**Background**
Builders of automated guided vehicles want to buy traction and steering as one unit. We will offer them a differential drive module from our catalogue: two driven wheels side by side, sprung, under a swivel. It steers itself by running its wheels at different speeds. Customers bolt it under vehicles that work indoors on concrete, two shifts a day.

**Goals**
- Carry 1,000 kg at the mounting face.
- Reach 1 m/s. Pull 500 N continuously and 1,500 N for 3 s.
- Swivel at least 135° each way, with the angle known at switch-on.
- Follow dips and cross steps of 5 mm at full load, on springs.
- Run 10,000 hours before gears or bearings are replaced.
- Let a worn wheel be changed with hand tools, under the vehicle.

**Constraints**
- Volume: 300 modules a year.
- Works cost below €1,800, with at most €20,000 of tooling.
- Swing circle at most 420 mm, height to the mounting face at most 220 mm, ground clearance at least 15 mm.
- Mass at most 35 kg.
- The vehicle has a flat face with six M6 screws on a 130 mm circle, and a 5 mm locating pin on the same circle, midway between two screws. Leads go up through the middle.
- The vehicle supplies two servo drives, each 48 V, 400 W and 12 A, with 36 A for 3 s. Its controller offers 24 V and CANopen.
- Parking brake, fuses and stop circuit belong to the vehicle.
- Indoor dust, 5 to 40 °C.
- We are a mid-sized machine works with sheet, welding, machining, gear cutting, grinding and assembly departments. Foundries, moulders, forges, heat treaters, platers, spring makers and bearing dealers are within reach.

The designer's answer:

**What a tonne and 1,500 N ask**

Each wheel carries 9,810 / 2 = 4,905 N. The wheels must be large enough to keep the gears off the floor. The last gear stage needs a housing 110 mm across, so a 125 mm wheel would leave 62.5 − 55 = 7.5 mm under it. A 160 mm wheel leaves 25 mm.

Each servo gives 1.27 N m at 3,000 rpm, and about 3.8 N m at peak. I take 93% for the gears. A ratio of 15 pulls only 2 × 1.27 × 15 × 0.93 / 0.08 = 443 N, and 30 runs at only 0.84 m/s. At 21 the module pulls 620 N continuously and 1,855 N at peak, and runs at 1.2 m/s.

**Two motors between two wheels**

The motors are 98 mm long. End to end, each with a first gear stage 34.5 mm deep, they need 265 mm. The box has 185 mm between its faced side plates. Stretching it would take the width from 365 to 445 mm, beyond the swing circle.

So the motors lie side by side and face opposite ways, one ahead of the axle and one behind. A 22-tooth pinion and a 66-tooth gear, module 1, bridge the 44 mm between motor and axle and give 3:1. The two drives are identical, half a turn apart.

**Seven to one between box and wheel**

The second stage is planetary: a sun of 12 teeth, three planets of 30 and a fixed ring of 72, so 1 + 72/12 = 7. Three planets share the force, where a second offset pair would put all of it on one mesh. A 12-tooth sun would be undercut, so sun and planets are shifted by 0.4 module.

At peak the sun carries 3.8 × 3 = 11.4 N m, or 11.4 / 0.006 / 3 = 633 N at each planet. Motor pinions, the gears they drive, suns and planets are 16MnCr5, hobbed and case hardened for the 10,000 hours. The carrier floats on its planets so that they share the load. It drives the hub through a spline at the far end of its stem.

**The bearing under the tread**

With its bearing in the side plate, a wheel would put 4,905 × 0.0435 = 213 N m on its shaft. I put one sealed double row bearing, 35 × 72 × 27, inside the wheel instead. Its middle lies 2 mm from the tread's, which leaves 10 N m from the straight load. Side forces remain, and the two rows take them.

The bearing sits in a 7075 housing. Six M6 screws clamp housing and ring gear to the side plate. The wheel core is C45 with a 15 mm polyurethane tread of 93 Shore A, and comes off by six more screws.

**Springs where there is height**

The springs are 68 mm long as fitted. Between box and top plate they would replace a 28 mm gap and raise the mounting face from 203 to 243 mm. They stand on the box's floor instead, round four guide posts.

Each spring has 7.5 mm wire, a 30 mm mean diameter and four working coils: 81,500 × 7.5⁴ / (8 × 30³ × 4) = 298 N/mm. With 2 mm of preload, the tonne and the swivel's own weight take 6.3 mm of the 13 mm travel. A travel of 10 mm would leave 3.7 mm, too little for a 5 mm step. Polyurethane buffers take overload.

At full travel each spring is 70 − 15 = 55 mm long, and with its two end coils it is solid at 6 × 7.5 = 45 mm. Its wire then sees 8 × 298 × 15 × 30 / (π × 7.5³) = 809 N/mm². I hold this to half the tensile strength, so the wire is oil-hardened silicon-chromium steel of at least 1,620 N/mm². The coil's curvature adds 38% at its inside, 1,120 N/mm², so the wire's life over 5 mm steps has to be worked out before release. Its endurance is to be tested.

Peak pull tilts the box: each post carries 1,855 / 4 × 0.171 = 79 N m at its head. A 25 mm bush alone guides that poorly. Each post therefore runs on through its spring to a bronze sleeve in the floor, with the two guides about 87 mm apart. The bushes are plain, since side load from a step would mark ball tracks. The posts have 0.2 mm of play above and 0.3 mm below, for the scatter of four bores and the dishing of the loaded plate.

**A swivel that must not tip**

The race lies 191 mm above the floor, so peak pull tilts it with 1,855 × 0.191 = 354 N m. Spread over 28 balls on a 101 mm circle, that is up to 501 N a ball, against 350 N from the weight. A simple thrust bearing would lift on one side. A four-point ball ring holds both ways in 24 mm of height.

Rated wheel torque turns the swivel with 24.8 / 0.08 × 0.283 = 88 N m. Scrubbing two 55 mm treads at standstill takes about 2 × 0.5 × 4,905 × 0.055 / 4 = 67 N m, and rolling resistance comes on top. Peak torque gives 1,855 / 2 × 0.283 = 262 N m for 3 s, so no steering motor is needed.

Teeth on the outer ring turn a 20-tooth acetal pinion on a multi-turn absolute encoder, five turns to one. The angle is known at switch-on.

**Leads that twist**

Slip rings for two motors would allow endless turning, which nobody asks for. Four torsion leads rise between the motors through a split gland, the angle encoder's joins them under the top plate, and all five pass through the ring's 60 mm bore. They are a metre long and rated for 180° a metre. Two stop pins end the swivel at 163° one way and 171° the other. The vehicle's locating pin lets the ring go on one way round only, so the stops always face correctly. The vehicle must leave the leads free to twist.

**Made 300 at a time**

The tooling limit rules out die-cast cases, and a welded box needs no pattern. The box is laser-cut S355, welded, then bored and faced on one fixture, because welding moves the bores. The cover lies only on the side plates' milled edges, and two dowels locate it.

The gear cases are milled from 6061: steel at nearly three times the density would eat into the 35 kg. Rings, hubs, carriers and posts are turned from 42CrMo4. The treads need a mould, and the ring gears and the hubs' splines need broaches. Motors, bearings, bushes, balls, encoder, gland and plugs are bought.

**Together and apart**

Each motor gets its pinion and case, drops into the box and is screwed on from outside. Sun shaft, bearing plate, ring gear, hub and wheel follow from the same side. Springs and seats go in from above. Then the lid comes down with bushes, posts, top plate and slewing ring already on it, and is screwed to the side plates. Screws under the posts then draw the top plate down to the springs' preload. The gland and the leads' wrap come last.

To change a motor, lid and springs come off. The motor is undone, drawn back 30.5 mm and lifted out; the other drive's case is cut away to allow it.

**Against the brief**

- Payload 1,000 kg: the springs are sized for it. On a level floor, weight and tilt load the ring with up to (350 + 501) / sin 45° = 1,204 N a ball; its capacity is still to be calculated, then tested.
- Speed: met, 1.2 m/s.
- Pull: met at the treads by calculation, 620 N continuous and 1,855 N peak. Rolling resistance takes part of this; to be tested. The spare 120 N is 1.2% of the load, and polyurethane on concrete can take more. If it does, the ratio must rise: 24 would give 709 N at 1.05 m/s.
- Swivel: met, 163° at the shorter end, with an absolute angle.
- Dips of 5 mm: met where both wheels drop together, with 6.3 mm available; missed under one wheel alone.
- Steps of 5 mm: the travel is enough where both wheels cross together, since 13 − 6.3 = 6.7 mm remains at full load. From rest they are missed: the edge asks 9,810 × 0.0278 = 273 N m, and peak torque is 148. The run-up needed must be found and put to the buyer. Also missed under one wheel alone. The springs' endurance is to be tested.
- 10,000 hours: not shown; gear and bearing lives need calculating first, then to be tested.
- Wheel change: met, six screws from outside.
- Swing circle: met, 374 mm.
- Height: 203 mm unloaded, which leaves 220 − 203 = 17 mm for the rocking joint; to be checked.
- Ground clearance: met. It is 25 mm under the drums, and 19.4 mm under the posts' screws at full travel.
- Mass: about 31 kg by a piece-by-piece sum, inside the limit; to be weighed.
- Vehicle face, supply and controller: met, with six M6 threads and a 5 mm pin hole on a 130 mm circle, 48 V, 12 A motors and a 24 V CANopen encoder.
- Dust and temperature: seals are fitted; to be tested.
- Cost and tooling: not costed; parts, mould and broaches must be priced before release. The welded box, milled cases and plain bushes serve them.

The main trade-off is that nothing lets the box rock sideways. If one wheel took the whole load, the ring would see 9,810 × 0.1415 = 1,390 N m, four times the moment from peak pull. As drawn, the floor must therefore be level within a few millimetres across the track, which the brief doesn't promise. Before release, a joint between box and swivel must let the box rock by atan(5 / 283) = 1° each way; its height has to be worked out, and the vehicle's other wheels must then keep it upright. The model still lacks this joint. The gears also drive back freely, so without power only the vehicle's brake holds it.

design.py (build123d, millimetres) builds the pieces and their assembly, and ends with product, the parts list, where each made piece names the folder of its shop programs. Its other words: bodies: what moves as one, the first standing still; joins: how the copies of a body hold; joints: a tree, each at 0 in the pose drawn; stops: copies that meet at the end of a range; couples: gears, screws, belts and cables; springs: their two ends; cables: drawn only; order: each copy with the way it comes from, and how far; show: about six seconds of the product at work; stands: false if it is held, hung or bolted down; mounted: what a wall, door or bench holds; part_of: the larger machine; in_place: wound, tied or threaded where it sits; carries: the load of its use; yearly: how many are made in a year; spec: the ratings, loads, sizes and flows of such a product; drives: what moves each axis; tools: tool points with their payload; tolerances: datums, sizes and fits that matter, by piece. Part 1 of 2:

FILE: design.py
"""Differential drive wheel module for guided vehicles: 2 x 400 W at 48 V, ratio 21, 1 t.

x runs along the axle and y along the travel. The two drives are alike, half a turn apart about z;
their pieces are built about their own z, which points outward along the axle.
"""
from math import acos, asin, atan2, cos, degrees, hypot, pi, radians, sin, tan

from build123d import *


# ---- Fits and threads
SLIP, RUN, PRESS = 0.02, 0.04, 0.025  # off a pilot, off a journal, on a pressed pin
SEAT = 0.01  # on the seat of an inner ring (k5)
REGISTER, TIGHT = 0.04, 0.03  # off an easy pilot (H7/g7), off the seat of a drawn cup (N7)
PITCH = {3: 0.5, 4: 0.7, 5: 0.8, 6: 1}
CLEAR = {3: 3.4, 4: 4.5, 5: 5.5, 6: 6.6}
HEAD = {4: (7, 3), 5: (8.5, 4), 6: (10, 5)}  # ISO 4762: head, key
SUNK = {3: (6.72, 2)}  # ISO 10642: head, key
COUNTERBORE = {5: (9.5, 5.5), 6: (11, 6.5)}
WASHER = {4: (4.3, 9, 0.8), 6: (6.4, 12, 1.6)}  # ISO 7089
WIDE_WASHER = (6.4, 18, 1.6)  # ISO 7093
LOCK_WASHER = (6.1, 9.9, 1.6)  # DIN 7980
EDGE = 0.5  # lead-in chamfer

# ---- Wheels
WHEEL_D, WHEEL_W, WHEEL_X, TREAD_EDGE = 160, 55, 114, 3
AXLE_Z = WHEEL_D / 2
TRACK = 2 * WHEEL_X + WHEEL_W
BOSS_D, BOSS_H = 85, 13.5
CORE_D, CORE_BORE = 130, 120

# ---- Box
BOX_W, BOX_L, BOX_TOP, BOX_R = 208, 242, 135, 8
SIDE_T, SIDE_H, WALL_T = 12, 100, 6
SIDE_X = BOX_W / 2 - SIDE_T
FLOOR_Z = BOX_TOP - SIDE_H + BOX_R
WALL_DROP = 0.5  # the cover lies on the side plates' milled edges alone
WALL_H = BOX_TOP - WALL_DROP - FLOOR_Z
SPOT_D, SPOT = 112, 0.5  # each side plate is faced round its bore on both sides after welding
WINDOW_W, WINDOW_H = 56, 58
FLOOR_WAIST, FLOOR_GAP, FLOOR_R = 82, 140, 4
KEY_WAY, KEY_WAY_AT = (80, 14), (23, 40)  # a hexagon key swings in this slot, under each motor's lower screws
COVER_T, NOTCH_L, NOTCH_W, NOTCH_R = 8, 104, 15, 1.5
COVER_TOP = BOX_TOP + COVER_T
COVER_SCREW_Y, COVER_THREAD = (-102, -70, 70, 102), 12
COVER_SCREWS = [(s * (SIDE_X + SIDE_T / 2), y) for s in (-1, 1) for y in COVER_SCREW_Y]
DOWEL, DOWEL_Y, DOWEL_SUNK, DOWEL_HOLE, DOWEL_HOLE_L = (6, 12), 86, 8, 6.1, 5  # ISO 2338, blind in the cover
DOWELS = [(s * (SIDE_X + SIDE_T / 2), s * DOWEL_Y) for s in (-1, 1)]

# ---- Suspension
PLATE_W, PLATE_L, PLATE_T, PLATE_CLIP, PLATE_GAP = 180, 230, 8, 20, 28
PLATE_Z = COVER_TOP + PLATE_GAP
PLATE_TOP = PLATE_Z + PLATE_T
CORNERS = [(-1, -1), (1, -1), (1, 1), (-1, 1)]
POST_X, POST_Y, POST_D = 60, 90, 16
POSTS = [(a * POST_X, b * POST_Y) for a, b in CORNERS]
# Each post's head bears on its rim, so that its screw (12.9, 16 N m, thread lock) keeps the joint shut up to 130 N m of tilt
POST_HEAD, POST_HEAD_T, POST_RIM, POST_FOOT, POST_SINK, POST_THREAD = 38, 7.5, 4.5, 27, 1.5, 13
POST_HOLLOW, POST_HOLLOW_T = 30, 0.5
STEM_D, STEM_THREAD = 14, 11  # each post runs on through its spring to a sleeve in the floor
POST_PLAY, STEM_PLAY = 0.2, 0.3  # room for the scatter of the four bores, and for the posts' splay as the loaded top plate dishes
SLEEVE_D, SLEEVE_L, SLEEVE_FLANGE, SLEEVE_T, SLEEVE_PRESS = 20, 18, 26, 3, 0.04  # ISO 2795
BUSH_D, BUSH_L, BUSH_FLANGE, BUSH_FLATS, BUSH_T, BUSH_HOLES = 28, 25, 48, 34, 6, (22, 31)  # the flange of LMH16; a plain bush lies inside
BUSH_SINK, WIPER_D, WIPER_T = 4.1, 22, 1.5
BUSH_SCREWS = [(a * (POST_X + s * BUSH_HOLES[0] / 2), b * (POST_Y + s * BUSH_HOLES[1] / 2)) for a, b in CORNERS for s in (1, -1)]
POST_Z = FLOOR_Z - SLEEVE_T
POST_L = PLATE_Z + POST_SINK - POST_Z
TRAVEL = 13  # the rated tonne leaves enough of it for a 5 mm step
SPRING_D, SPRING_WIRE, SPRING_COILS, SPRING_PRELOAD = 37.5, 7.5, 4, 2  # 298 N/mm each
SAG = 6.3  # of the travel, under the rated tonne
SEAT_T, SEAT_H, SEAT_SPIGOT, SEAT_GAP = 4, 10, 22, 3
SEAT_Z = COVER_TOP + BUSH_T - BUSH_L - SEAT_GAP
SPRING_Z = FLOOR_Z + WALL_T
SPRING_L = SEAT_Z - SEAT_T - SPRING_Z
BUFFER_D, BUFFER_Y = 20, 50
BUFFERS = [(a * POST_X, b * BUFFER_Y) for a, b in CORNERS]

# ---- Slewing ring
MOUNT_Z, MOUNT_PCD, MOUNT_D, MOUNT_THREAD, MOUNT_MOUTH, RING_TURN = 203, 130, 144, 11, 7, 4
INDEX_D, INDEX_L, INDEX_ANGLE = 5, 7, 30  # a pin of the vehicle enters here, so that the ring and its stop go on one way round only
SLEW_M, SLEW_Z, SLEW_FACE, SLEW_BACKLASH = 1.5, 100, 16, 0.1
OUTER_H, OUTER_MOUTH = 19, 105
OUTER_Z = MOUNT_Z - OUTER_H
INNER_H, INNER_BORE, INNER_RIM, INNER_PCD, INNER_FIRST = 20, 60, 97, 76, 30
INNER_PILOT, INNER_PILOT_H = 64, 2
RACE_D, RACE_Z, RACE_GAP, RACE_LAND, BALL_D, BALLS = 101, 191, 1, 10, 7, 28
RACE_ARC, RACE_PLAY, RACE_ANGLE = 3.7, 0.005, 45  # each groove is a pointed arch; the balls are picked by size for 0.01 to 0.05 of axial play
RACE_SHIFT = (RACE_ARC - BALL_D / 2 - RACE_PLAY) * cos(radians(RACE_ANGLE))
BALL_SPACER = (6, 4)
SEAL_FOOT, SEAL_T, SEAL_R = 95, 2, 0.5
FILL_D, FILL_ANGLE, FILL_PIN, FILL_PIN_R = 7.5, 50, 3, 42
FILL_PIN_RIDGES = 3.08  # the grooved pin is drawn plain, over its ridges as driven in
PLUG_R, PLUG_L, PLUG_THREAD = 30.3, 19, 5  # the plug's end carries its part of the race; an M3 thread draws it out
NIPPLE_R, NIPPLE_ANGLE, NIPPLE_THREAD, GREASE_D = 41, 240, 6.5, 2.5
STOP_R, STOP_D, STOP_L, STOP_HEAD, STOP_PROUD, STOP_RING, STOP_PLATE = 64, 12, 8, 14, 4, 330, 150
STOP_ARC = 2 * degrees(asin(STOP_HEAD / 2 / STOP_R))
SWIVEL = [round(STOP_RING + RING_TURN - STOP_PLATE + turn, 1) for turn in (STOP_ARC - 360, -STOP_ARC)]

# ---- Angle encoder
SENSE_Z, SENSE_FACE, SENSE_TOP = 20, 7, 192
SENSE_Y = SLEW_M * (SLEW_Z + SENSE_Z) / 2
ENCODER_D, ENCODER_L, ENCODER_PILOT, ENCODER_PCD, ENCODER_SHAFT, ENCODER_SHAFT_L = 38, 30, 20, 30, 6, 15
ENCODER_WAY, OUTLET_WAY, HUB_WAY, ENCODER_OUTLET = 44, (14, 32), 24, 4.5
BRACKET_L, BRACKET_W, BRACKET_T, BRACKET_R, BRACKET_SPAN, BRACKET_SLOT, BRACKET_HOLE = 70, 44, 3, 4, 54, 7.5, 20.3
BRACKET_Z = PLATE_Z - BRACKET_T
BRACKET_SCREWS = [(s * BRACKET_SPAN / 2, SENSE_Y) for s in (-1, 1)]
HUB_D, HUB_L, HUB_HEX, HUB_HEX_L, HUB_BORE_L, HUB_SCREW_Z = 14, 12, 7, 6.9, 10.5, 4.5
HUB_Z = SENSE_TOP - SENSE_FACE - HUB_L

# ---- Drives: 3:1 offset stage, then a 7:1 planetary stage; x is measured outward from the middle
MODULE, BACKLASH = 1, 0.06
PINION_Z, GEAR_Z, SUN_Z, PLANET_Z, RING_Z, SHIFT = 22, 66, 12, 30, 72, 0.4
OFFSET_RATIO, PLANET_RATIO = GEAR_Z / PINION_Z, 1 + RING_Z / SUN_Z
RATIO = OFFSET_RATIO * PLANET_RATIO
MOTOR_NM, MOTOR_PEAK_NM, MOTOR_RPM, EFFICIENCY = 1.27, 3.8, 3000, 0.93
MOTOR_SQ, MOTOR_L, MOTOR_FLANGE, MOTOR_PILOT, MOTOR_PCD, MOTOR_SHAFT, MOTOR_SHAFT_L = 60, 98, 7, 50, 70, 14, 30  # 60 mm servo frame
MOTOR_CAP_D, MOTOR_CAP_L, ROTOR_D, ROTOR_L = 56, 22, 32, 46
MOTOR_OUTLETS, OUTLET_X, OUTLET_Y = (-66, -82), -35, -4
MOTOR_ANGLE = 24  # the motors lie this far above the axle
MOTOR_OFFSET = MODULE * (PINION_Z + GEAR_Z) / 2
MOTOR_AT = (MOTOR_OFFSET * cos(radians(MOTOR_ANGLE)), MOTOR_OFFSET * sin(radians(MOTOR_ANGLE)))
CASE_D, CASE_H, CASE_WING, CASE_SPIGOT, CASE_PAD, CASE_PAD_R, CASE_BLEND = 108, 34.5, 33, 3, MOTOR_SQ, 5, 12
CASE_ROOM, CASE_FLOOR, CASE_SEAT_Z, CASE_RELIEF, CASE_RELIEF_Z, CASE_THREAD = 72, 18, 9, 20, 5.5, 12
PINION_ROOM, PINION_ROOM_H, MOTOR_SEAT_H, MOTOR_THREAD = 33, 31, 4, 11
CASE_X = SIDE_X + SPOT - CASE_H
WAY_D, WAY_H, WAY_AT = MOTOR_CAP_D + 2, 14, (-MOTOR_AT[0], MOTOR_AT[1])  # room to draw the other motor back and lift it out
WAY_STEP, WAY_EDGE = 3.5, 6  # and room for its cable outlets
DRUM_D, DRUM_W = 110, WHEEL_X - BOX_W / 2 + SPOT
PILOT_D, PILOT_H, BOLT_PCD, BELLY_BLEND = 84, 3.5, 97, 12
CASE_SCREW_ANGLES = (90, 150, 210, 270, 330)
PINION_L, PINION_FACE, PINION_SLEEVE, PINION_SLOT, PINION_SCREW_Z = 25, 11, 19, 11.5, 6.5
COLLAR_D, COLLAR_L = 30, 12  # the collar shuts the key in and carries the set screw
PINION_X = CASE_X + MOTOR_SHAFT_L - PINION_L
MOTOR_KEY, MOTOR_KEY_SINK, MOTOR_KEY_Z = (5, 5, 10), 3, 6  # DIN 6885: width, height, length
SUN_BEARING = (10, 26, 8)  # 6000
GEAR_L, GEAR_FACE, GEAR_HUB, GEAR_BORE = 15, 10, 15, 9.99  # pressed on cold with oil, 0.02 tight
GEAR_X = CASE_X + CASE_SEAT_Z + SUN_BEARING[2]
SUN_TAIL, SUN_FACE, SUN_CLIP, SUN_GROOVE = 3, 16, (9.6, 13.6, 1), 1.1  # DIN 471
SUN_X = CASE_X + CASE_SEAT_Z - SUN_TAIL
SUN_NECK = SUN_TAIL + 2 * SUN_BEARING[2] + GEAR_L
SUN_KEY, SUN_KEY_SINK, SUN_KEYWAY = (3, 3, 14), 1.8, 6.4  # DIN 6885
SUN_KEY_Z = GEAR_X - SUN_X + GEAR_L / 2
DISC_X, DISC_FLANGE, DISC_PLAY, DISC_HOLE = GEAR_X + GEAR_L - 1, 82, 0.3, 21
RING_X, RING_L = WHEEL_X - DRUM_W - PILOT_H, DRUM_W + 2 * PILOT_H
DISC_T, DISC_NECK = RING_X - DISC_X - DISC_PLAY, CASE_X + CASE_H + CASE_SPIGOT - DISC_X
DISC_SEAT = SUN_X + SUN_NECK - DISC_X + DISC_PLAY
RING_TIP = 69.7  # the tips are shortened to clear the planets' roots
PLANET_R, PLANET_FACE, PLANET_L, PLANET_HUB, PLANET_PLAY = MODULE * (SUN_Z + PLANET_Z) / 2, 12, 13, 24, 0.3
NEEDLE, NEEDLE_PLAY = (14, 20, 12), 0.03  # HK1412 on a journal of 14 h6; the play is the bearing's own
PIN_HEAD, PIN_HEAD_T, PIN_D, PIN_L, PIN_FILLET = 23, 1.2, 12, 9.5, 0.4
PIN_PRESS = 0.04  # H7/s6: this fit alone holds each overhung planet pin
PIN_NECK = PIN_HEAD_T + PLANET_L + PLANET_PLAY
# The carrier floats on its planets, so that they share the load; a spline at the far end of its stem drives the hub
CARRIER_X, CARRIER_D, CARRIER_T, CARRIER_STEM, CARRIER_TAIL, CARRIER_PLAY = 115, 64, 10, 19, 3, 0.3
SPLINE_Z, SPLINE_L, SPLINE_RUN_OUT, SPLINE_BORE, CARRIER_CLIP, CARRIER_GROOVE = 22, 12, 6, 21, (18, 23, 1.2), 1.3  # DIN 471
WHEEL_BEARING, BEARING_X = (35, 72, 27), 130  # 3207: its two rows bear as if 42 apart
HOUSING_T, NOSE_D, NOSE_LIP, NOSE_HOLE, HOUSING_CLIP, HOUSING_GROOVE = 10, 84, 2, 64, (64, 75, 2.5), 2.65  # DIN 472
HOUSING_SEAT, HOUSING_CLIP_Z = BEARING_X + WHEEL_BEARING[2] - WHEEL_X, BEARING_X - WHEEL_X
AXLE_X = CARRIER_X + CARRIER_T + CARRIER_PLAY
AXLE_BORE, AXLE_SHOULDER, AXLE_SHOULDER_L, AXLE_CLIP, AXLE_GROOVE = 25, 44, 3.5, (33, 41, 1.5), 1.6  # DIN 471
FLANGE_D, FLANGE_T, FLANGE_PCD, WHEEL_PILOT, WHEEL_PILOT_L = 70, 10, 58, 42, 11
FLANGE_X = BEARING_X + WHEEL_BEARING[2] + AXLE_SHOULDER_L
WHEEL_SEAT_X = FLANGE_X + FLANGE_T
AXLE_L, CARRIER_L = WHEEL_SEAT_X + WHEEL_PILOT_L - AXLE_X, WHEEL_SEAT_X + CARRIER_TAIL - CARRIER_X
CAP_D, CAP_T, CAP_SUNK = 32, 7, 0.5
CORE_L, CORE_RIB, CORE_NOSE, CORE_WEB, CORE_CUP = WHEEL_W + BOSS_H, 37, 88, 8, 72

# ---- Cables
WRAP_D, WRAP_T, WRAP_PITCH, WRAP_GAP, WRAP_START = 21, 1, 28, 1.5, 148
BUNDLE = [(3, -2, 166), (5, -2, 174), (9, -2, 186), (15, 0, 203), (26, 6, 217), (48, 20, 221), (76, 39, 211), (110, 60, 187), (142, 80, 160), (174, 97, 133), (196, 108, 109)]
TAIL = [(214, 121, 72), (226, 152, 28), (228, 215, 12), (212, 310, 12), (150, 368, 12), (78, 345, 12), (42, 265, 12), (-20, 210, 12)]  # the rest of the leads' metre
POWER_D, SIGNAL_D, ANGLE_D = 7, 6.5, 5
LAY = [(POWER_D, 275), (SIGNAL_D, 350), (POWER_D, 65), (SIGNAL_D, 200), (ANGLE_D, 137)]  # each cable's size and its angle in the bundle
GLAND_LAY_R, GLAND_D, GLAND_HOLE, GLAND_L = 7, 32, 32.5, 12
GLAND_FLANGE, GLAND_T, GLAND_SCREWS = (54, 38), 4, [(-21.5, 0), (21.5, 0)]  # it passes down through the slewing ring
CLIP_Y, CLIP_ARM, CLIP_W, CLIP_T = 46, 10, 10, 1
CLIP_Z = PLATE_Z - CLIP_T - ANGLE_D / 2
POWER_PLUG, SIGNAL_PLUG, ANGLE_PLUG = (21, 56), (15, 47), (12, 40)  # M17, M12 and M8: coupling nut and length
CONNECTOR_X, CONNECTOR_PITCH, CONNECTOR_ENTRY = -90, 23, 6


# ---- Shapes that many pieces share
def polar(r, angle):
    return (r * cos(radians(angle)), r * sin(radians(angle)))


def circle_of(pcd, count, first=0):
    return [polar(pcd / 2, first + 360 * k / count) for k in range(count)]


def tip_d(teeth, module=MODULE, shift=0):
    return module * (teeth + 2 + 2 * shift)


def broken(points):
    """(d, z) corners as (r, z, arc radius or 0). A third number breaks a corner: a chamfer, or if negative a radius."""
    flat, out = [Vector(p[0] / 2, p[1]) for p in points], []
    for k, p in enumerate(points):
        if len(p) == 2:
            out.append((flat[k].X, flat[k].Y, 0))
            continue
        before, after = (flat[k] + (flat[j % len(flat)] - flat[k]).normalized() * abs(p[2]) for j in (k - 1, k + 1))
        left = (flat[k] - before).cross(after - flat[k]).Z > 0
        out += [(before.X, before.Y, 0), (after.X, after.Y, 0 if p[2] > 0 else p[2] if left else -p[2])]
    return out


def half_section(outside, inside=None):
    """A turned piece's section, from its outside and its bore, both listed along z."""
    inside = inside or [(0, outside[0][1]), (0, outside[-1][1])]
    path = broken(outside + inside[::-1])
    with BuildSketch(Plane.XZ, mode=Mode.PRIVATE) as section:
        with BuildLine():
            for a, b in zip(path[-1:] + path, path):
                if b[2]:
                    RadiusArc(a[:2], b[:2], b[2])
                elif hypot(b[0] - a[0], b[1] - a[1]) > 1e-6:
                    Line(a[:2], b[:2])
        make_face()
    return section.sketch


def plain(d, length, edge=EDGE):
    return [(d, 0, edge), (d, length, edge)] if edge else [(d, 0), (d, length)]


def flank(teeth, module, shift, backlash, root, tip, blend=0.3):
    """One flank of a 20 degree involute tooth as (radius, degrees off the tooth's middle), from the root to the tip."""
    pitch, pressure = module * teeth / 2, radians(20)
    base = pitch * cos(pressure)
    half = (module * (pi / 2 + 2 * shift * tan(pressure)) - backlash) / (2 * pitch) + tan(pressure) - pressure
    start = max(base, root / 2 + blend * module)
    radii = [start + (tip / 2 - start) * (k / 4) ** 1.3 for k in range(5)]
    points = [(r, degrees(half - tan(acos(base / r)) + acos(base / r))) for r in radii]
    return [(root / 2, points[0][1] + degrees(0.7 * blend * module / pitch))] + points if blend else points


def pattern_of_gaps(teeth, side, back, z):
    """One gap, drawn from its flank and closed at the radius `back`, and patterned round on the plane at z."""
    with BuildSketch(mode=Mode.PRIVATE) as gap:
        with BuildLine():
            low, high = [polar(r, -a) for r, a in side], [polar(r, a) for r, a in side]
            Spline(low)
            Spline(high)
            Line(low[0], high[0])
            Polyline(low[-1], polar(back, -side[-1][1]), polar(back, side[-1][1]), high[-1])
        make_face()
    with BuildSketch(Plane.XY.offset(z), mode=Mode.PRIVATE) as gaps:
        with PolarLocations(0, teeth, 180 / teeth):
            add(gap.sketch)
    return gaps.sketch


def tooth_gaps(teeth, z, module=MODULE, shift=0, backlash=BACKLASH):
    """All that a hob takes off a blank; the first tooth lies on +x."""
    tip = tip_d(teeth, module, shift)
    side = flank(teeth, module, shift, backlash, tip - 4.5 * module, tip + 0.1 * module)
    return pattern_of_gaps(teeth, [(r, 180 / teeth - a) for r, a in side], tip / 2 + 1, z)


def drilled(d, depth, pilot=None, pilot_depth=None):
    """A blind hole down from z = 0, with its drill's 140 degree point; a narrower drill may go on below it."""
    end, low = pilot or d, pilot_depth or depth
    steps = [(end, -low), (end, -depth)] if pilot else []
    with BuildPart(mode=Mode.PRIVATE) as hole:
        revolve(half_section([(0, -low - end / 2 * tan(radians(20)))] + steps + [(d, -depth), (d, 0)], [(0, 0)]), Axis.Z)
    return hole.part


def tap_drill_depth(d, depth):
    return depth + 2.5 * PITCH[d]


def tapped(d, depth):
    return drilled(d, depth, d - PITCH[d], tap_drill_depth(d, depth))


def keyseat(key, z, floor):
    """The outline of a round-ended key along z, on the plane x = floor."""
    with BuildSketch(Plane.YZ.offset(floor), mode=Mode.PRIVATE) as seat:
        with Locations((0, z)):
            SlotOverall(key[2], key[0], rotation=90)
    return seat.sketch


def radial(angle, r, z):
    """A place on a cylinder, with its z pointing outward."""
    return Rot(0, 0, angle) * Pos(r, 0, z) * Rot(0, 90, 0)


# ---- Box
CASE_SCREWS = [polar(BOLT_PCD / 2, a) for a in CASE_SCREW_ANGLES]
HUB_SCREWS = circle_of(BOLT_PCD, 6)
SIDE_TOP = BOX_TOP - AXLE_Z


def side_outline():
    with BuildSketch(mode=Mode.PRIVATE) as outline:
        with Locations((0, SIDE_TOP - SIDE_H / 2)):
            RectangleRounded(BOX_L, SIDE_H, BOX_R)
        with BuildLine():  # the belly follows the drum
            belly = CenterArc((0, 0), DRUM_D / 2, 180, 180)
            Line(belly @ 0, belly @ 1)
        make_face()
        fillet([v for v in outline.vertices() if abs(v.X) < DRUM_D / 2 and abs(v.Y - SIDE_TOP + SIDE_H) < 0.01], BELLY_BLEND)
    return outline.sketch


def make_side_plate():
    with BuildPart() as plate:
        extrude(side_outline(), SIDE_T)
        for face in (Pos(0, 0, SIDE_T), Rot(180, 0, 0)):
            with Locations(face):
                Hole(SPOT_D / 2, SPOT)
        Hole(PILOT_D / 2)
        chamfer(plate.edges(Select.LAST).sort_by(Axis.Z)[-1], EDGE)
        with Locations(Plane.XY.offset(SIDE_T - SPOT)):
            with Locations(*HUB_SCREWS):
                Hole(3)
            with Locations(*CASE_SCREWS):
                CounterBoreHole(CLEAR[5] / 2, COUNTERBORE[5][0] / 2, COUNTERBORE[5][1])
        with Locations(*[Location((y, SIDE_TOP, SIDE_T / 2), (-90, 0, 0)) for y in COVER_SCREW_Y]):
            add(tapped(6, COVER_THREAD), mode=Mode.SUBTRACT)
        with Locations(Location((DOWEL_Y, SIDE_TOP, SIDE_T / 2), (-90, 0, 0))):
            add(drilled(DOWEL[0], DOWEL_SUNK + 1), mode=Mode.SUBTRACT)
    return plate.part


def make_end_wall():
    with BuildPart() as wall:
        with BuildSketch():
            Rectangle(2 * SIDE_X, WALL_H, align=(Align.CENTER, Align.MIN))
            with Locations((0, WALL_H + WALL_DROP)):
                SlotOverall(2 * WINDOW_H, WINDOW_W, rotation=90, mode=Mode.SUBTRACT)
        extrude(amount=WALL_T)
    return wall.part


def key_ways():
    with BuildSketch(mode=Mode.PRIVATE) as slots:
        with PolarLocations(0, 2), Locations(KEY_WAY_AT):
            SlotOverall(*KEY_WAY, rotation=90)
    return slots.sketch


def make_floor_plate():
    with BuildPart() as floor:
        with BuildSketch() as outline:
            Rectangle(2 * SIDE_X, BOX_L - 2 * WALL_T)
            with Locations((-SIDE_X, 0), (SIDE_X, 0)):  # room for the gear cases
                Rectangle(2 * SIDE_X - FLOOR_WAIST, FLOOR_GAP, mode=Mode.SUBTRACT)
            fillet([v for v in outline.vertices() if abs(v.X) < SIDE_X - 1], FLOOR_R)
        extrude(amount=WALL_T)
        extrude(key_ways(), WALL_T, mode=Mode.SUBTRACT)
        with Locations(*POSTS):
            Hole(SLEEVE_D / 2)
    return floor.part


def cover_outline():
    with BuildSketch(mode=Mode.PRIVATE) as outline:
        RectangleRounded(BOX_W, BOX_L, BOX_R)
        with Locations((-BOX_W / 2, 0), (BOX_W / 2, 0)):
            RectangleRounded(2 * NOTCH_W, NOTCH_L, NOTCH_R, mode=Mode.SUBTRACT)
    return outline.sketch


def encoder_way():
    """The angle encoder reaches into the cover, and deeper as the springs give; its cable outlet comes down close above it."""
    with BuildSketch(mode=Mode.PRIVATE) as opening:
        with Locations((0, SENSE_Y)):
            Circle(ENCODER_WAY / 2)
            RectangleRounded(*OUTLET_WAY, FLOOR_R, align=(Align.CENTER, Align.MAX))
    return opening.sketch


def make_cover():
    with BuildPart() as cover:
        extrude(cover_outline(), COVER_T)
        chamfer(cover.edges().group_by(Axis.Z)[-1], EDGE)
        extrude(encoder_way(), COVER_T, mode=Mode.SUBTRACT)
        with Locations(*POSTS):
            Hole(BUSH_D / 2)
        chamfer(cover.edges(Select.LAST).group_by(Axis.Z)[-1], EDGE)
        for places, d in ((COVER_SCREWS, CLEAR[6]), (BUSH_SCREWS + GLAND_SCREWS, 4), (BUFFERS, 6), ([(0, 0)], GLAND_HOLE)):
            with Locations(*places):
                Hole(d / 2)
        with Locations(*[Location((x, y, 0), (180, 0, 0)) for x, y in DOWELS]):
            Hole(DOWEL_HOLE / 2, DOWEL_HOLE_L)
    return cover.part


# ---- Suspension
INNER_SCREWS = circle_of(INNER_PCD, 6, INNER_FIRST)
PLATE_M4 = BRACKET_SCREWS + [(CLIP_ARM, CLIP_Y)]
STEM, JOURNAL, POST_NECK = STEM_D - STEM_PLAY, POST_D - POST_PLAY, POST_L - POST_HEAD_T
# Stem and journal meet in a 45 degree cone, which carries and centres the spring seat.
STEM_L, JOURNAL_Z = (SEAT_Z - POST_Z - (POST_D - d) / 2 for d in (STEM, JOURNAL))
POST = ([(STEM, 0, 1), (STEM, STEM_L), (JOURNAL, JOURNAL_Z), (JOURNAL, POST_NECK, -1), (POST_FOOT, POST_NECK), (POST_HEAD - RUN, POST_L - POST_RIM), (POST_HEAD - RUN, POST_L, 0.3)],
        [(0, 0), (0, POST_L - POST_HOLLOW_T), (POST_HOLLOW, POST_L - POST_HOLLOW_T), (POST_HOLLOW, POST_L)])
SPRING_SEAT = ([(SPRING_D, 0, 0.3), (SPRING_D, SEAT_T, 0.3), (SEAT_SPIGOT, SEAT_T, -0.4), (SEAT_SPIGOT, SEAT_H, 1)],
               [(STEM_D, 0, (POST_D - STEM_D) / 2), (STEM_D, SEAT_H, EDGE)])


def plate_outline():
    with BuildSketch(mode=Mode.PRIVATE) as outline:
        Rectangle(PLATE_W, PLATE_L)
        chamfer(outline.vertices(), PLATE_CLIP)
    return outline.sketch


def make_top_plate():
    with BuildPart() as plate:
        extrude(plate_outline(), PLATE_T)
        chamfer(plate.edges().group_by(Axis.Z)[-1], EDGE)
        for places, d in (([(0, 0)], INNER_PILOT), (INNER_SCREWS, 6), (PLATE_M4, 4), ([(0, SENSE_Y)], HUB_WAY), ([polar(STOP_R, STOP_PLATE)], STOP_D)):
            with Locations(*places):
                Hole(d / 2)
        with Locations(*[Location((x, y, 0), (180, 0, 0)) for x, y in POSTS]):
            CounterBoreHole(CLEAR[6] / 2, POST_HEAD / 2, POST_SINK)
    return plate.part


def make_guide_post():
    with BuildPart() as post:
        revolve(half_section(*POST), Axis.Z)
        for end, depth in ((Pos(0, 0, POST_L - POST_HOLLOW_T), POST_THREAD), (Rot(180, 0, 0), STEM_THREAD)):
            with Locations(end):
                add(tapped(6, depth), mode=Mode.SUBTRACT)
    return post.part


def make_spring_seat():
    with BuildPart() as seat:
        revolve(half_section(*SPRING_SEAT), Axis.Z)
    return seat.part


def make_spring():
    return make_ring(SPRING_D - 2 * SPRING_WIRE, SPRING_D, SPRING_L)


def make_linear_bushing():
    with BuildPart() as bushing:
        with BuildSketch():
            Circle(BUSH_FLANGE / 2)
            Rectangle(BUSH_FLATS, BUSH_FLANGE + 2, mode=Mode.INTERSECT)
        extrude(amount=BUSH_T)
        chamfer(bushing.edges().group_by(Axis.Z)[-1], 0.4)
        revolve(half_section([(BUSH_D - SLIP, BUSH_T - BUSH_L, EDGE), (BUSH_D - SLIP, 0)]), Axis.Z)
        with Locations((0, 0, BUSH_T)):
            CounterBoreHole(POST_D / 2, WIPER_D / 2, WIPER_T)
            with GridLocations(*BUSH_HOLES, 2, 2):
                CounterBoreHole(CLEAR[4] / 2, 3.75, BUSH_SINK)
    return bushing.part


def make_guide_sleeve():
    outside = SLEEVE_D + SLEEVE_PRESS
    with BuildPart() as sleeve:
        revolve(half_section([(SLEEVE_FLANGE, 0, 0.3), (SLEEVE_FLANGE, SLEEVE_T), (outside, SLEEVE_T), (outside, SLEEVE_L, EDGE)], plain(STEM_D, SLEEVE_L, 0.3)), Axis.Z)
    return sleeve.part


def make_buffer():
    with BuildPart() as buffer:
        revolve(half_section([(6, -COVER_T + 1, EDGE), (6, 0), (BUFFER_D, 0), (BUFFER_D, PLATE_GAP - TRAVEL, -3)]), Axis.Z)
    return buffer.part


# ---- Slewing ring
OUTER_RACE, INNER_RACE = RACE_Z - OUTER_Z, RACE_Z - PLATE_TOP
SLEW_TIP = tip_d(SLEW_Z, SLEW_M)
MOUNT_HOLES = circle_of(MOUNT_PCD, 6)
OUTER_RING = ([(SLEW_TIP, 0, EDGE), (SLEW_TIP, SLEW_FACE, 1), (MOUNT_D, SLEW_FACE, -0.5), (MOUNT_D, OUTER_H, EDGE)],
              [(OUTER_MOUTH, 0, EDGE), (OUTER_MOUTH, OUTER_RACE - RACE_LAND / 2), (RACE_D + RACE_GAP, OUTER_RACE - RACE_LAND / 2),
               (RACE_D + RACE_GAP, OUTER_RACE + RACE_LAND / 2), (OUTER_MOUTH, OUTER_RACE + RACE_LAND / 2), (OUTER_MOUTH, OUTER_H, EDGE)])
SEAL_Z = [INNER_RACE - RACE_LAND / 2 - SEAL_T, INNER_RACE + RACE_LAND / 2]
INNER_RING = ([(INNER_PILOT - RUN, -INNER_PILOT_H, EDGE), (INNER_PILOT - RUN, 0), (INNER_RIM, 0, 0.3), (INNER_RIM, SEAL_Z[0] + SEAL_T), (RACE_D - RACE_GAP, SEAL_Z[0] + SEAL_T),
               (RACE_D - RACE_GAP, SEAL_Z[1]), (INNER_RIM, SEAL_Z[1]), (INNER_RIM, INNER_H, 0.3)],
              [(INNER_BORE, -INNER_PILOT_H, EDGE), (INNER_BORE, INNER_H, EDGE)])
FILLING_PLUG = (plain(FILL_D - SLIP, PLUG_L, 0.3),)
STOP_PIN = ([(STOP_D + PRESS, -STOP_L, EDGE), (STOP_D + PRESS, 0), (STOP_HEAD, 0), (STOP_HEAD, STOP_PROUD, 0.3)],)
PLUG_PIN_Z = FILL_PIN_R - PLUG_R


def race_section(z, side):
    """Two arcs that meet the ball at 45 degrees, above and below; side is 1 in the outer ring and -1 in the inner."""
    with BuildSketch(Plane.XZ, mode=Mode.PRIVATE) as section:
        for way, mode in ((1, Mode.ADD), (-1, Mode.INTERSECT)):
            with Locations((RACE_D / 2 - side * RACE_SHIFT, z + way * RACE_SHIFT)):
                Circle(RACE_ARC, mode=mode)
    return section.sketch


def make_outer_ring():
    with BuildPart() as ring:
        revolve(half_section(*OUTER_RING), Axis.Z)
        revolve(race_section(OUTER_RACE, 1), Axis.Z, mode=Mode.SUBTRACT)
        with Locations(*[(x, y, OUTER_H) for x, y in MOUNT_HOLES]):
            add(tapped(6, MOUNT_THREAD), mode=Mode.SUBTRACT)
            Cone(MOUNT_MOUTH / 2 - 1, MOUNT_MOUTH / 2, 1, align=(Align.CENTER, Align.CENTER, Align.MAX), mode=Mode.SUBTRACT)
        with Locations((*polar(MOUNT_PCD / 2, INDEX_ANGLE), OUTER_H)):
            add(drilled(INDEX_D, INDEX_L), mode=Mode.SUBTRACT)
        with Locations(Location((*polar(STOP_R, STOP_RING), 0), (180, 0, 0))):
            add(drilled(STOP_D, STOP_L + 1), mode=Mode.SUBTRACT)
        extrude(tooth_gaps(SLEW_Z, 0, SLEW_M, 0, SLEW_BACKLASH), SLEW_FACE, mode=Mode.SUBTRACT)
    return ring.part


def make_inner_ring():
    with BuildPart() as ring:
        revolve(half_section(*INNER_RING), Axis.Z)
        revolve(race_section(INNER_RACE, -1), Axis.Z, mode=Mode.SUBTRACT)
        for z in SEAL_Z:
            revolve(half_section([(RACE_D, z), (RACE_D, z + SEAL_T)], [(SEAL_FOOT, z, -SEAL_R), (SEAL_FOOT, z + SEAL_T, -SEAL_R)]), Axis.Z, mode=Mode.SUBTRACT)
        with Locations(*[(x, y, INNER_H) for x, y in INNER_SCREWS]):
            CounterBoreHole(CLEAR[6] / 2, COUNTERBORE[6][0] / 2, COUNTERBORE[6][1])
        with Locations((*polar(NIPPLE_R, NIPPLE_ANGLE), INNER_H)):
            add(tapped(6, NIPPLE_THREAD), mode=Mode.SUBTRACT)
        with Locations(radial(NIPPLE_ANGLE, RACE_D / 2, INNER_RACE)):  # the grease's way to the balls
            add(drilled(GREASE_D, RACE_D / 2 - NIPPLE_R - 1), mode=Mode.SUBTRACT)
        with Locations(radial(FILL_ANGLE, RACE_D / 2, INNER_RACE)):  # the balls go in here
            Cylinder(FILL_D / 2, RACE_D / 4, align=(Align.CENTER, Align.CENTER, Align.MAX), mode=Mode.SUBTRACT)
        with Locations(polar(FILL_PIN_R, FILL_ANGLE)):  # the plug's pin can be driven right through
            Hole(FILL_PIN / 2)
    return ring.part


def make_filling_plug():
    with BuildPart() as plug:
        revolve(half_section(*FILLING_PLUG), Axis.Z)
        in_ring = radial(0, PLUG_R, 0).inverse()
        revolve(in_ring * race_section(0, -1), Axis.Z.located(in_ring), mode=Mode.SUBTRACT)
        with Locations(radial(0, 0, PLUG_PIN_Z)):
            Hole(FILL_PIN / 2)
        with Locations(Rot(180, 0, 0)):
            add(tapped(3, PLUG_THREAD), mode=Mode.SUBTRACT)
    return plug.part


def make_stop_pin():
    with BuildPart() as pin:
        revolve(half_section(*STOP_PIN), Axis.Z)
    return pin.part


def make_ring_seal():
    # the lip is drawn as it lies against the outer ring; free, it stands 0.5 further out
    with BuildPart() as seal:
        revolve(half_section([(INNER_RIM, 0), (OUTER_MOUTH, 0.4), (OUTER_MOUTH, SEAL_T - 0.4), (INNER_RIM, SEAL_T)], plain(SEAL_FOOT, SEAL_T, -SEAL_R)), Axis.Z)
    return seal.part


def make_ball():
    with BuildPart() as ball:
        Sphere(BALL_D / 2)
    return ball.part


def make_grease_nipple():
    with BuildPart() as nipple:  # DIN 71412 A, M6 x 1
        revolve(half_section([(6, -5, EDGE), (6, 0), (6, 3), (4.8, 4), (4.8, 5.5), (6.5, 7), (6.5, 8.3), (4, 10.5)], [(2, -5), (2, 10.5)]), Axis.Z)
        with BuildSketch():
            RegularPolygon(3.5, 6, major_radius=False)
            Circle(1, mode=Mode.SUBTRACT)
        extrude(amount=3)
    return nipple.part


# ---- Angle encoder
ENCODER_SCREWS = circle_of(ENCODER_PCD, 3, 90)
HUB_NECK = 8  # across the hexagon's corners
PINION_HUB = ([(HUB_D, 0, EDGE), (HUB_D, HUB_L, EDGE), (HUB_NECK, HUB_L), (HUB_NECK, HUB_L + HUB_HEX_L, 0.3)],)
ENCODER_PINION = (plain(tip_d(SENSE_Z, SLEW_M), SENSE_FACE, 0.3),)


def make_encoder_bracket():
    with BuildPart() as bracket:
        with BuildSketch():
            RectangleRounded(BRACKET_L, BRACKET_W, BRACKET_R)
            Circle(BRACKET_HOLE / 2, mode=Mode.SUBTRACT)
            with GridLocations(BRACKET_SPAN, 0, 2, 1):  # the slots set the mesh
                SlotOverall(BRACKET_SLOT, CLEAR[4], rotation=90, mode=Mode.SUBTRACT)
        extrude(amount=BRACKET_T)
        with Locations(*[(x, y, BRACKET_T) for x, y in ENCODER_SCREWS]):
            CounterSinkHole(CLEAR[3] / 2, SUNK[3][0] / 2, counter_sink_angle=90)
    return bracket.part


def make_pinion_hub():
    with BuildPart() as hub:
        revolve(half_section(*PINION_HUB), Axis.Z)
        with BuildSketch(Plane.XY.offset(HUB_L)):
            Circle(HUB_D / 2)
            RegularPolygon((HUB_HEX - RUN) / 2, 6, major_radius=False, mode=Mode.SUBTRACT)
        extrude(amount=HUB_HEX_L, mode=Mode.SUBTRACT)
        Hole(2)
        with Locations(Rot(180, 0, 0)):
            add(drilled(ENCODER_SHAFT, HUB_BORE_L), mode=Mode.SUBTRACT)
        with Locations(radial(0, HUB_D / 2, HUB_SCREW_Z)):
            Hole(1.5, HUB_D / 2)
    return hub.part


def make_encoder_pinion():
    with BuildPart() as pinion:
        revolve(half_section(*ENCODER_PINION), Axis.Z)
        extrude(tooth_gaps(SENSE_Z, 0, SLEW_M, 0, SLEW_BACKLASH), SENSE_FACE, mode=Mode.SUBTRACT)
        with BuildSketch():
            RegularPolygon(HUB_HEX / 2, 6, major_radius=False)
        extrude(amount=SENSE_FACE, mode=Mode.SUBTRACT)
    return pinion.part


def make_encoder_body():
    with BuildPart() as body:
        revolve(half_section([(ENCODER_D, -ENCODER_L, -2), (ENCODER_D, 0, EDGE), (ENCODER_PILOT, 0), (ENCODER_PILOT, BRACKET_T, 0.3)],
                             [(0, -ENCODER_L), (0, -20), (ENCODER_SHAFT + RUN, -20), (ENCODER_SHAFT + RUN, BRACKET_T)]), Axis.Z)
        with Locations(*ENCODER_SCREWS):
            Hole(1.5, 6)
        with Locations(radial(270, ENCODER_D / 2, -ENCODER_OUTLET)):
            Cylinder(4, 8)
    return body.part


def make_encoder_shaft():
    with BuildPart() as shaft:
        revolve(half_section([(ENCODER_SHAFT - SLIP, -19.9), (ENCODER_SHAFT - SLIP, ENCODER_SHAFT_L, 0.3)]), Axis.Z)
        with Locations((ENCODER_SHAFT / 2, 0, ENCODER_SHAFT_L)):  # flat for the set screw
            Box(1, ENCODER_SHAFT, 20, mode=Mode.SUBTRACT)
    return shaft.part


# ---- Motor and offset stage
MOTOR_SCREWS = [(MOTOR_AT[0] + x, MOTOR_AT[1] + y) for x, y in circle_of(MOTOR_PCD, 4, 45)]
PINION_NECK = PINION_L - PINION_FACE
MOTOR_PINION = ([(PINION_SLEEVE - REGISTER, 0, EDGE), (PINION_SLEEVE - REGISTER, PINION_NECK), (tip_d(PINION_Z), PINION_NECK, 0.3), (tip_d(PINION_Z), PINION_L, 0.3)],
                plain(MOTOR_SHAFT, PINION_L))
PINION_COLLAR = (plain(COLLAR_D, COLLAR_L), plain(PINION_SLEEVE, COLLAR_L))
GEAR_STEP = (GEAR_L - GEAR_FACE) / 2
OFFSET_GEAR = ([(GEAR_HUB, 0), (GEAR_HUB, GEAR_STEP, -0.5), (tip_d(GEAR_Z), GEAR_STEP, EDGE), (tip_d(GEAR_Z), GEAR_L - GEAR_STEP, EDGE), (GEAR_HUB, GEAR_L - GEAR_STEP, -0.5), (GEAR_HUB, GEAR_L)],
               plain(GEAR_BORE, GEAR_L, 0.3))
SUN_TIP = tip_d(SUN_Z, shift=SHIFT)
SUN_SHAFT = ([(SUN_BEARING[0] + SEAT, 0, EDGE), (SUN_BEARING[0] + SEAT, SUN_NECK), (SUN_TIP, SUN_NECK), (SUN_TIP, SUN_NECK + SUN_FACE, EDGE)],)
BEARING_PLATE = ([(CASE_ROOM - SLIP, 0, EDGE), (CASE_ROOM - SLIP, DISC_NECK), (DISC_FLANGE, DISC_NECK, 0.3), (DISC_FLANGE, DISC_T, EDGE)],
                 [(SUN_BEARING[1], 0, EDGE), (SUN_BEARING[1], DISC_SEAT), (DISC_HOLE, DISC_SEAT), (DISC_HOLE, DISC_T)])


def make_motor_case():
    with BuildPart() as case:
        with BuildSketch():
            RectangleRounded(MOTOR_SQ, MOTOR_SQ, CASE_PAD_R)
            with PolarLocations(MOTOR_PCD / 2, 4, 45):
                Circle(CLEAR[5] / 2, mode=Mode.SUBTRACT)
        extrude(amount=-MOTOR_FLANGE)
        with BuildSketch():
            RegularPolygon(MOTOR_SQ / 2, 8, major_radius=False, rotation=22.5)
        extrude(amount=MOTOR_CAP_L - MOTOR_L)
        revolve(half_section([(MOTOR_CAP_D, -MOTOR_L, -4), (MOTOR_CAP_D, 0), (MOTOR_PILOT - SLIP, 0), (MOTOR_PILOT - SLIP, 3, EDGE)]), Axis.Z)
        with Locations(*[(OUTLET_X + 4, OUTLET_Y, z) for z in MOTOR_OUTLETS]):  # cable outlets
            Box(18, 8, 12, align=(Align.CENTER, Align.MAX, Align.CENTER))
        revolve(half_section([(12, -90), (12, -14 - ROTOR_L - 0.1), (ROTOR_D + 1, -14 - ROTOR_L - 0.1), (ROTOR_D + 1, -13.9), (17, -13.9), (17, 3)]), Axis.Z, mode=Mode.SUBTRACT)
    return case.part


def make_motor_rotor():
    shoulder = PINION_X - CASE_X
    with BuildPart() as rotor:
        revolve(half_section([(12 - RUN, -88), (12 - RUN, -14 - ROTOR_L), (ROTOR_D, -14 - ROTOR_L), (ROTOR_D, -14), (17 - RUN, -14), (17 - RUN, shoulder),
                              (MOTOR_SHAFT - SLIP, shoulder), (MOTOR_SHAFT - SLIP, MOTOR_SHAFT_L, EDGE)]), Axis.Z)
        extrude(keyseat((MOTOR_KEY[0] - PRESS, *MOTOR_KEY[1:]), shoulder + MOTOR_KEY_Z, MOTOR_SHAFT / 2 - MOTOR_KEY_SINK), MOTOR_KEY[1], mode=Mode.SUBTRACT)
    return rotor.part


def case_outline():
    with BuildSketch(mode=Mode.PRIVATE) as outline:
        Circle(CASE_D / 2)
        with Locations(MOTOR_AT):
            RectangleRounded(CASE_PAD, CASE_PAD, CASE_PAD_R)
        fillet([v for v in outline.vertices() if abs(hypot(v.X, v.Y) - CASE_D / 2) < 0.01 and abs(abs(v.Y - MOTOR_AT[1]) - CASE_PAD / 2) < 0.01], CASE_BLEND)
    return outline.sketch


def make_gear_case():
    with BuildPart() as case:
        extrude(case_outline(), CASE_WING)
        revolve(half_section([(CASE_D, CASE_WING), (CASE_D, CASE_H), (PILOT_D - REGISTER, CASE_H), (PILOT_D - REGISTER, CASE_H + CASE_SPIGOT, EDGE)]), Axis.Z)
        with Locations((0, 0, CASE_H + CASE_SPIGOT)):
            for d, floor in ((CASE_ROOM, CASE_FLOOR), (SUN_BEARING[1], CASE_SEAT_Z), (CASE_RELIEF, CASE_RELIEF_Z)):
                Hole(d / 2, CASE_H + CASE_SPIGOT - floor)
        with Locations(*[(x, y, CASE_H) for x, y in CASE_SCREWS]):
            add(tapped(5, CASE_THREAD), mode=Mode.SUBTRACT)
        with Locations(Location((*MOTOR_AT, 0), (180, 0, 0))):
            CounterBoreHole(PINION_ROOM / 2, MOTOR_PILOT / 2, MOTOR_SEAT_H, PINION_ROOM_H)
        with Locations((WAY_EDGE, 0)):
            Box(CASE_D, 2 * CASE_D, WAY_STEP, align=(Align.MAX, Align.CENTER, Align.MIN), mode=Mode.SUBTRACT)
        with BuildSketch():
            with Locations((WAY_AT[0], WAY_AT[1] + CASE_D / 2)):
                SlotCenterToCenter(CASE_D, WAY_D, rotation=90)
        extrude(amount=WAY_H, mode=Mode.SUBTRACT)
        with Locations(*[Location((x, y, 0), (180, 0, 0)) for x, y in MOTOR_SCREWS]):
            add(tapped(5, MOTOR_THREAD), mode=Mode.SUBTRACT)
        for place, d in ((Pos(0, 0, CASE_H + CASE_SPIGOT), CASE_ROOM), (Pos(0, 0, CASE_FLOOR), SUN_BEARING[1]), (Location((*MOTOR_AT, 0), (180, 0, 0)), MOTOR_PILOT)):
            with Locations(place):  # lead-ins
                Cone(d / 2 - 1, d / 2 + EDGE, 1 + EDGE, align=(Align.CENTER, Align.CENTER, Align.MAX), mode=Mode.SUBTRACT)
    return case.part


def make_motor_pinion():
    with BuildPart() as pinion:
        revolve(half_section(*MOTOR_PINION), Axis.Z)
        extrude(tooth_gaps(PINION_Z, PINION_NECK), PINION_FACE, mode=Mode.SUBTRACT)
        # the keyway is an open slot in the sleeve, so that the rim under the teeth stays whole
        extrude(keyseat((*MOTOR_KEY[:2], 2 * PINION_SLOT), 0, 0), PINION_SLEEVE, mode=Mode.SUBTRACT)
        with Locations(radial(180, PINION_SLEEVE / 2, PINION_SCREW_Z)):
            Hole(CLEAR[4] / 2, PINION_SLEEVE / 2)
    return pinion.part


def make_pinion_collar():
    with BuildPart() as collar:
        revolve(half_section(*PINION_COLLAR), Axis.Z)
        with Locations(radial(180, COLLAR_D / 2, COLLAR_L / 2)):
            Hole(2, COLLAR_D / 2)
    return collar.part


def make_offset_gear():
    with BuildPart() as gear:
        revolve(half_section(*OFFSET_GEAR), Axis.Z)
        extrude(tooth_gaps(GEAR_Z, GEAR_STEP), GEAR_FACE, mode=Mode.SUBTRACT)
        Box(SUN_KEYWAY, SUN_KEY[0], GEAR_L, align=(Align.MIN, Align.CENTER, Align.MIN), mode=Mode.SUBTRACT)
    return gear.part


def make_sun_shaft():
    with BuildPart() as shaft:
        revolve(half_section(*SUN_SHAFT), Axis.Z)
        extrude(tooth_gaps(SUN_Z, SUN_NECK, shift=SHIFT), SUN_FACE, mode=Mode.SUBTRACT)
        extrude(keyseat(SUN_KEY, SUN_KEY_Z, SUN_BEARING[0] / 2 - SUN_KEY_SINK), SUN_KEY[1], mode=Mode.SUBTRACT)
        with Locations((0, 0, SUN_TAIL - SUN_GROOVE)):
            add(make_ring(SUN_CLIP[0], SUN_TIP, SUN_GROOVE), mode=Mode.SUBTRACT)
    return shaft.part


def make_bearing_plate():
    with BuildPart() as plate:
        revolve(half_section(*BEARING_PLATE), Axis.Z)
    return plate.part


# ---- Planetary stage and wheel
RING_GAP = flank(RING_Z, MODULE, -SHIFT, -BACKLASH, RING_TIP, tip_d(RING_Z, shift=-SHIFT) + 0.5 * MODULE, 0)

RING_GEAR = ([(PILOT_D - REGISTER, 0, EDGE), (PILOT_D - REGISTER, PILOT_H), (DRUM_D, PILOT_H, EDGE), (DRUM_D, RING_L - PILOT_H, EDGE),
              (PILOT_D - REGISTER, RING_L - PILOT_H), (PILOT_D - REGISTER, RING_L, EDGE)], plain(RING_TIP, RING_L, 0))
PLANET_TIP, PLANET_STEP = tip_d(PLANET_Z, shift=-SHIFT), (PLANET_L - PLANET_FACE) / 2
PLANET = ([(PLANET_HUB, 0), (PLANET_HUB, PLANET_STEP), (PLANET_TIP, PLANET_STEP, EDGE), (PLANET_TIP, PLANET_L - PLANET_STEP, EDGE), (PLANET_HUB, PLANET_L - PLANET_STEP), (PLANET_HUB, PLANET_L)],
          plain(NEEDLE[1] - TIGHT, PLANET_L))
PLANET_PIN = ([(PIN_HEAD, 0, 0.3), (PIN_HEAD, PIN_HEAD_T), (NEEDLE[0], PIN_HEAD_T, -0.5), (NEEDLE[0], PIN_NECK), (PIN_D + PIN_PRESS, PIN_NECK, -PIN_FILLET), (PIN_D + PIN_PRESS, PIN_NECK + PIN_L, EDGE)],)
PLANETS = circle_of(2 * PLANET_R, 3)
WHEEL_SCREWS = circle_of(FLANGE_PCD, 6)
SPLINE_TIP, SPLINE_END = tip_d(SPLINE_Z), CARRIER_L - CARRIER_TAIL
SPLINE_GAP = flank(SPLINE_Z, MODULE, 0, 0, SPLINE_BORE, SPLINE_TIP + 0.5 * MODULE, 0)
CARRIER = ([(CARRIER_D, 0, EDGE), (CARRIER_D, CARRIER_T, EDGE), (CARRIER_STEM, CARRIER_T, -2.5), (CARRIER_STEM, SPLINE_END - SPLINE_L - SPLINE_RUN_OUT), (SPLINE_TIP, SPLINE_END - SPLINE_L),
            (SPLINE_TIP, SPLINE_END, EDGE), (CARRIER_STEM, SPLINE_END), (CARRIER_STEM, CARRIER_L, 0.3)],)
AXLE_SEAT_L, AXLE_FACE = BEARING_X + WHEEL_BEARING[2] - AXLE_X, WHEEL_SEAT_X - AXLE_X
WHEEL_HUB = ([(WHEEL_BEARING[0] + SEAT, 0, EDGE), (WHEEL_BEARING[0] + SEAT, AXLE_SEAT_L, -0.8), (AXLE_SHOULDER, AXLE_SEAT_L), (AXLE_SHOULDER, AXLE_FACE - FLANGE_T, -2),
              (FLANGE_D, AXLE_FACE - FLANGE_T, EDGE), (FLANGE_D, AXLE_FACE, EDGE), (WHEEL_PILOT - RUN, AXLE_FACE, -0.4), (WHEEL_PILOT - RUN, AXLE_L, 1)],
             [(AXLE_BORE, 0, 1), (AXLE_BORE, AXLE_FACE - SPLINE_L), (SPLINE_BORE, AXLE_FACE - SPLINE_L, EDGE), (SPLINE_BORE, AXLE_FACE), (CAP_D, AXLE_FACE), (CAP_D, AXLE_L, EDGE)])
HUB_HOUSING = ([(DRUM_D, 0, EDGE), (DRUM_D, HOUSING_T, EDGE), (NOSE_D, HOUSING_T, -1.2), (NOSE_D, HOUSING_SEAT + NOSE_LIP, 1)],
               [(PILOT_D, 0, EDGE), (PILOT_D, PILOT_H + 0.5), (WHEEL_BEARING[1], PILOT_H + 0.5, 1), (WHEEL_BEARING[1], HOUSING_SEAT, -0.4),
                (NOSE_HOLE, HOUSING_SEAT), (NOSE_HOLE, HOUSING_SEAT + NOSE_LIP)])
CORE_FLOOR = WHEEL_SEAT_X - WHEEL_X
WHEEL_CORE = ([(CORE_D, 0), (CORE_D, WHEEL_W), (BOSS_D, WHEEL_W, -3), (BOSS_D, CORE_L, 1)],
              [(CORE_BORE, 0, 1), (CORE_BORE, CORE_RIB, -3), (CORE_NOSE, CORE_RIB, 1), (CORE_NOSE, WHEEL_W - CORE_WEB, -1), (CORE_CUP, WHEEL_W - CORE_WEB, 1),
               (CORE_CUP, CORE_FLOOR, -1), (WHEEL_PILOT, CORE_FLOOR, 1), (WHEEL_PILOT, CORE_L, EDGE)])
TREAD = (plain(WHEEL_D, WHEEL_W, -TREAD_EDGE), plain(CORE_D, WHEEL_W, 0))


def make_ring_gear():
    with BuildPart() as ring:
        revolve(half_section(*RING_GEAR), Axis.Z)
        extrude(pattern_of_gaps(RING_Z, RING_GAP[::-1], RING_TIP / 2 - 1, 0), RING_L, dir=(0, 0, 1), mode=Mode.SUBTRACT)
        with Locations(*HUB_SCREWS):
            Hole(CLEAR[6] / 2)
    return ring.part


def make_planet():
    with BuildPart() as planet:
        revolve(half_section(*PLANET), Axis.Z)
        extrude(tooth_gaps(PLANET_Z, PLANET_STEP, shift=-SHIFT), PLANET_FACE, mode=Mode.SUBTRACT)
    return planet.part


def make_planet_pin():
    with BuildPart() as pin:
        revolve(half_section(*PLANET_PIN), Axis.Z)
    return pin.part


def make_carrier():
    with BuildPart() as carrier:
        revolve(half_section(*CARRIER), Axis.Z)
        extrude(tooth_gaps(SPLINE_Z, SPLINE_END), SPLINE_L + SPLINE_RUN_OUT, dir=(0, 0, -1), mode=Mode.SUBTRACT)
        with Locations((0, 0, SPLINE_END)):
            add(make_ring(CARRIER_CLIP[0], SPLINE_TIP, CARRIER_GROOVE), mode=Mode.SUBTRACT)
        with Locations(*[Location((x, y, 0), (180, 0, 0)) for x, y in PLANETS]):
            CounterSinkHole(PIN_D / 2, PIN_D / 2 + EDGE, counter_sink_angle=90)
    return carrier.part


def make_wheel_hub():
    with BuildPart() as hub:
        revolve(half_section(*WHEEL_HUB), Axis.Z)
        extrude(pattern_of_gaps(SPLINE_Z, SPLINE_GAP[::-1], SPLINE_BORE / 2 - 1, 0), AXLE_L, dir=(0, 0, 1), mode=Mode.SUBTRACT)
        with Locations((0, 0, BEARING_X - AXLE_X - AXLE_GROOVE)):
            add(make_ring(*AXLE_CLIP[:2], AXLE_GROOVE), mode=Mode.SUBTRACT)
        with Locations(*WHEEL_SCREWS):
            Hole(3)
    return hub.part


def make_hub_housing():
    with BuildPart() as housing:
        revolve(half_section(*HUB_HOUSING), Axis.Z)
        with Locations((0, 0, HOUSING_CLIP_Z - HOUSING_GROOVE)):
            add(make_ring(NOSE_HOLE, HOUSING_CLIP[1], HOUSING_GROOVE), mode=Mode.SUBTRACT)
        with Locations(*HUB_SCREWS):
            Hole(CLEAR[6] / 2)
    return housing.part


def make_wheel_core():
    with BuildPart() as core:
        revolve(half_section(*WHEEL_CORE), Axis.Z)
        with Locations(*[(x, y, CORE_L) for x, y in WHEEL_SCREWS]):
            CounterBoreHole(CLEAR[6] / 2, COUNTERBORE[6][0] / 2, COUNTERBORE[6][1])
    return core.part


def make_tread():
    with BuildPart() as tread:
        revolve(half_section(*TREAD), Axis.Z)
    return tread.part


# ---- Standard parts
def make_ring(bore, outside, width, edge=0):
    with BuildPart(mode=Mode.PRIVATE) as ring:
        revolve(half_section(plain(outside, width, edge), plain(bore, width, edge)), Axis.Z)
    return ring.part


def make_pin(d, length):
    with BuildPart() as pin:
        revolve(half_section(plain(d, length, d / 10)), Axis.Z)
    return pin.part


def make_socket_screw(outline, key, depth):
    with BuildPart() as screw:
        revolve(half_section(outline), Axis.Z)
        with BuildSketch(Plane.XY.offset(outline[-1][1])):
            RegularPolygon(key / 2, 6, major_radius=False)
        extrude(amount=-depth, mode=Mode.SUBTRACT)
    return screw.part


def make_cap_screw(d, length):
    return make_socket_screw([(d, -length, d / 10), (d, 0), (HEAD[d][0], 0), (HEAD[d][0], d, d / 12)], HEAD[d][1], 0.55 * d)


def make_sunk_screw(d, length):
    return make_socket_screw([(d, -length, d / 10), (d, (d - SUNK[d][0]) / 2), (SUNK[d][0], 0)], SUNK[d][1], 0.44 * d)


def make_set_screw(d, length):
    return make_socket_screw([(d, -length, d / 10), (d, 0)], d / 2, 1.5)


def make_bearing(bore, outside, width, edge):
    """A ball bearing's inner and outer ring."""
    split = bore + 0.32 * (outside - bore)
    rings = []
    for section in (half_section(plain(split, width, 0), plain(bore, width, edge)), half_section(plain(outside, width, edge), plain(split + 0.1, width, 0))):
        with BuildPart() as ring:
            revolve(section, Axis.Z)
        rings.append(ring.part)
    return rings


def make_circlip(bore, outside, thickness):
    with BuildPart() as clip:
        revolve(half_section(plain(outside, thickness, 0), plain(bore, thickness, 0)), Axis.Z, 330)
    return clip.part


def make_key(key):
    """A parallel key, standing on x = 0 with its middle at z = 0."""
    with BuildPart() as part:
        extrude(keyseat(key, 0, 0), key[1])
    return part.part


def make_sealing_cap():
    # drawn as fitted, without the oversize of its rubber case
    with BuildPart() as cap:
        revolve(half_section(plain(CAP_D, CAP_T), [(CAP_D - 4, 0), (CAP_D - 4, CAP_T - 2), (0, CAP_T - 2), (0, CAP_T)]), Axis.Z)
    return cap.part


# ---- Cable fittings
def make_gland():
    # its two halves and their grommets, squeezed on the cables, are one body here
    with BuildPart() as gland:
        with BuildSketch():
            SlotOverall(*GLAND_FLANGE)
        extrude(amount=GLAND_T)
        revolve(half_section([(GLAND_D, -GLAND_L, 1), (GLAND_D, 0)]), Axis.Z)
        with Locations(*GLAND_SCREWS):
            Hole(CLEAR[4] / 2)
        for d, angle in LAY[:4]:
            with Locations(polar(GLAND_LAY_R, angle)):
                Hole(d / 2)
    return gland.part
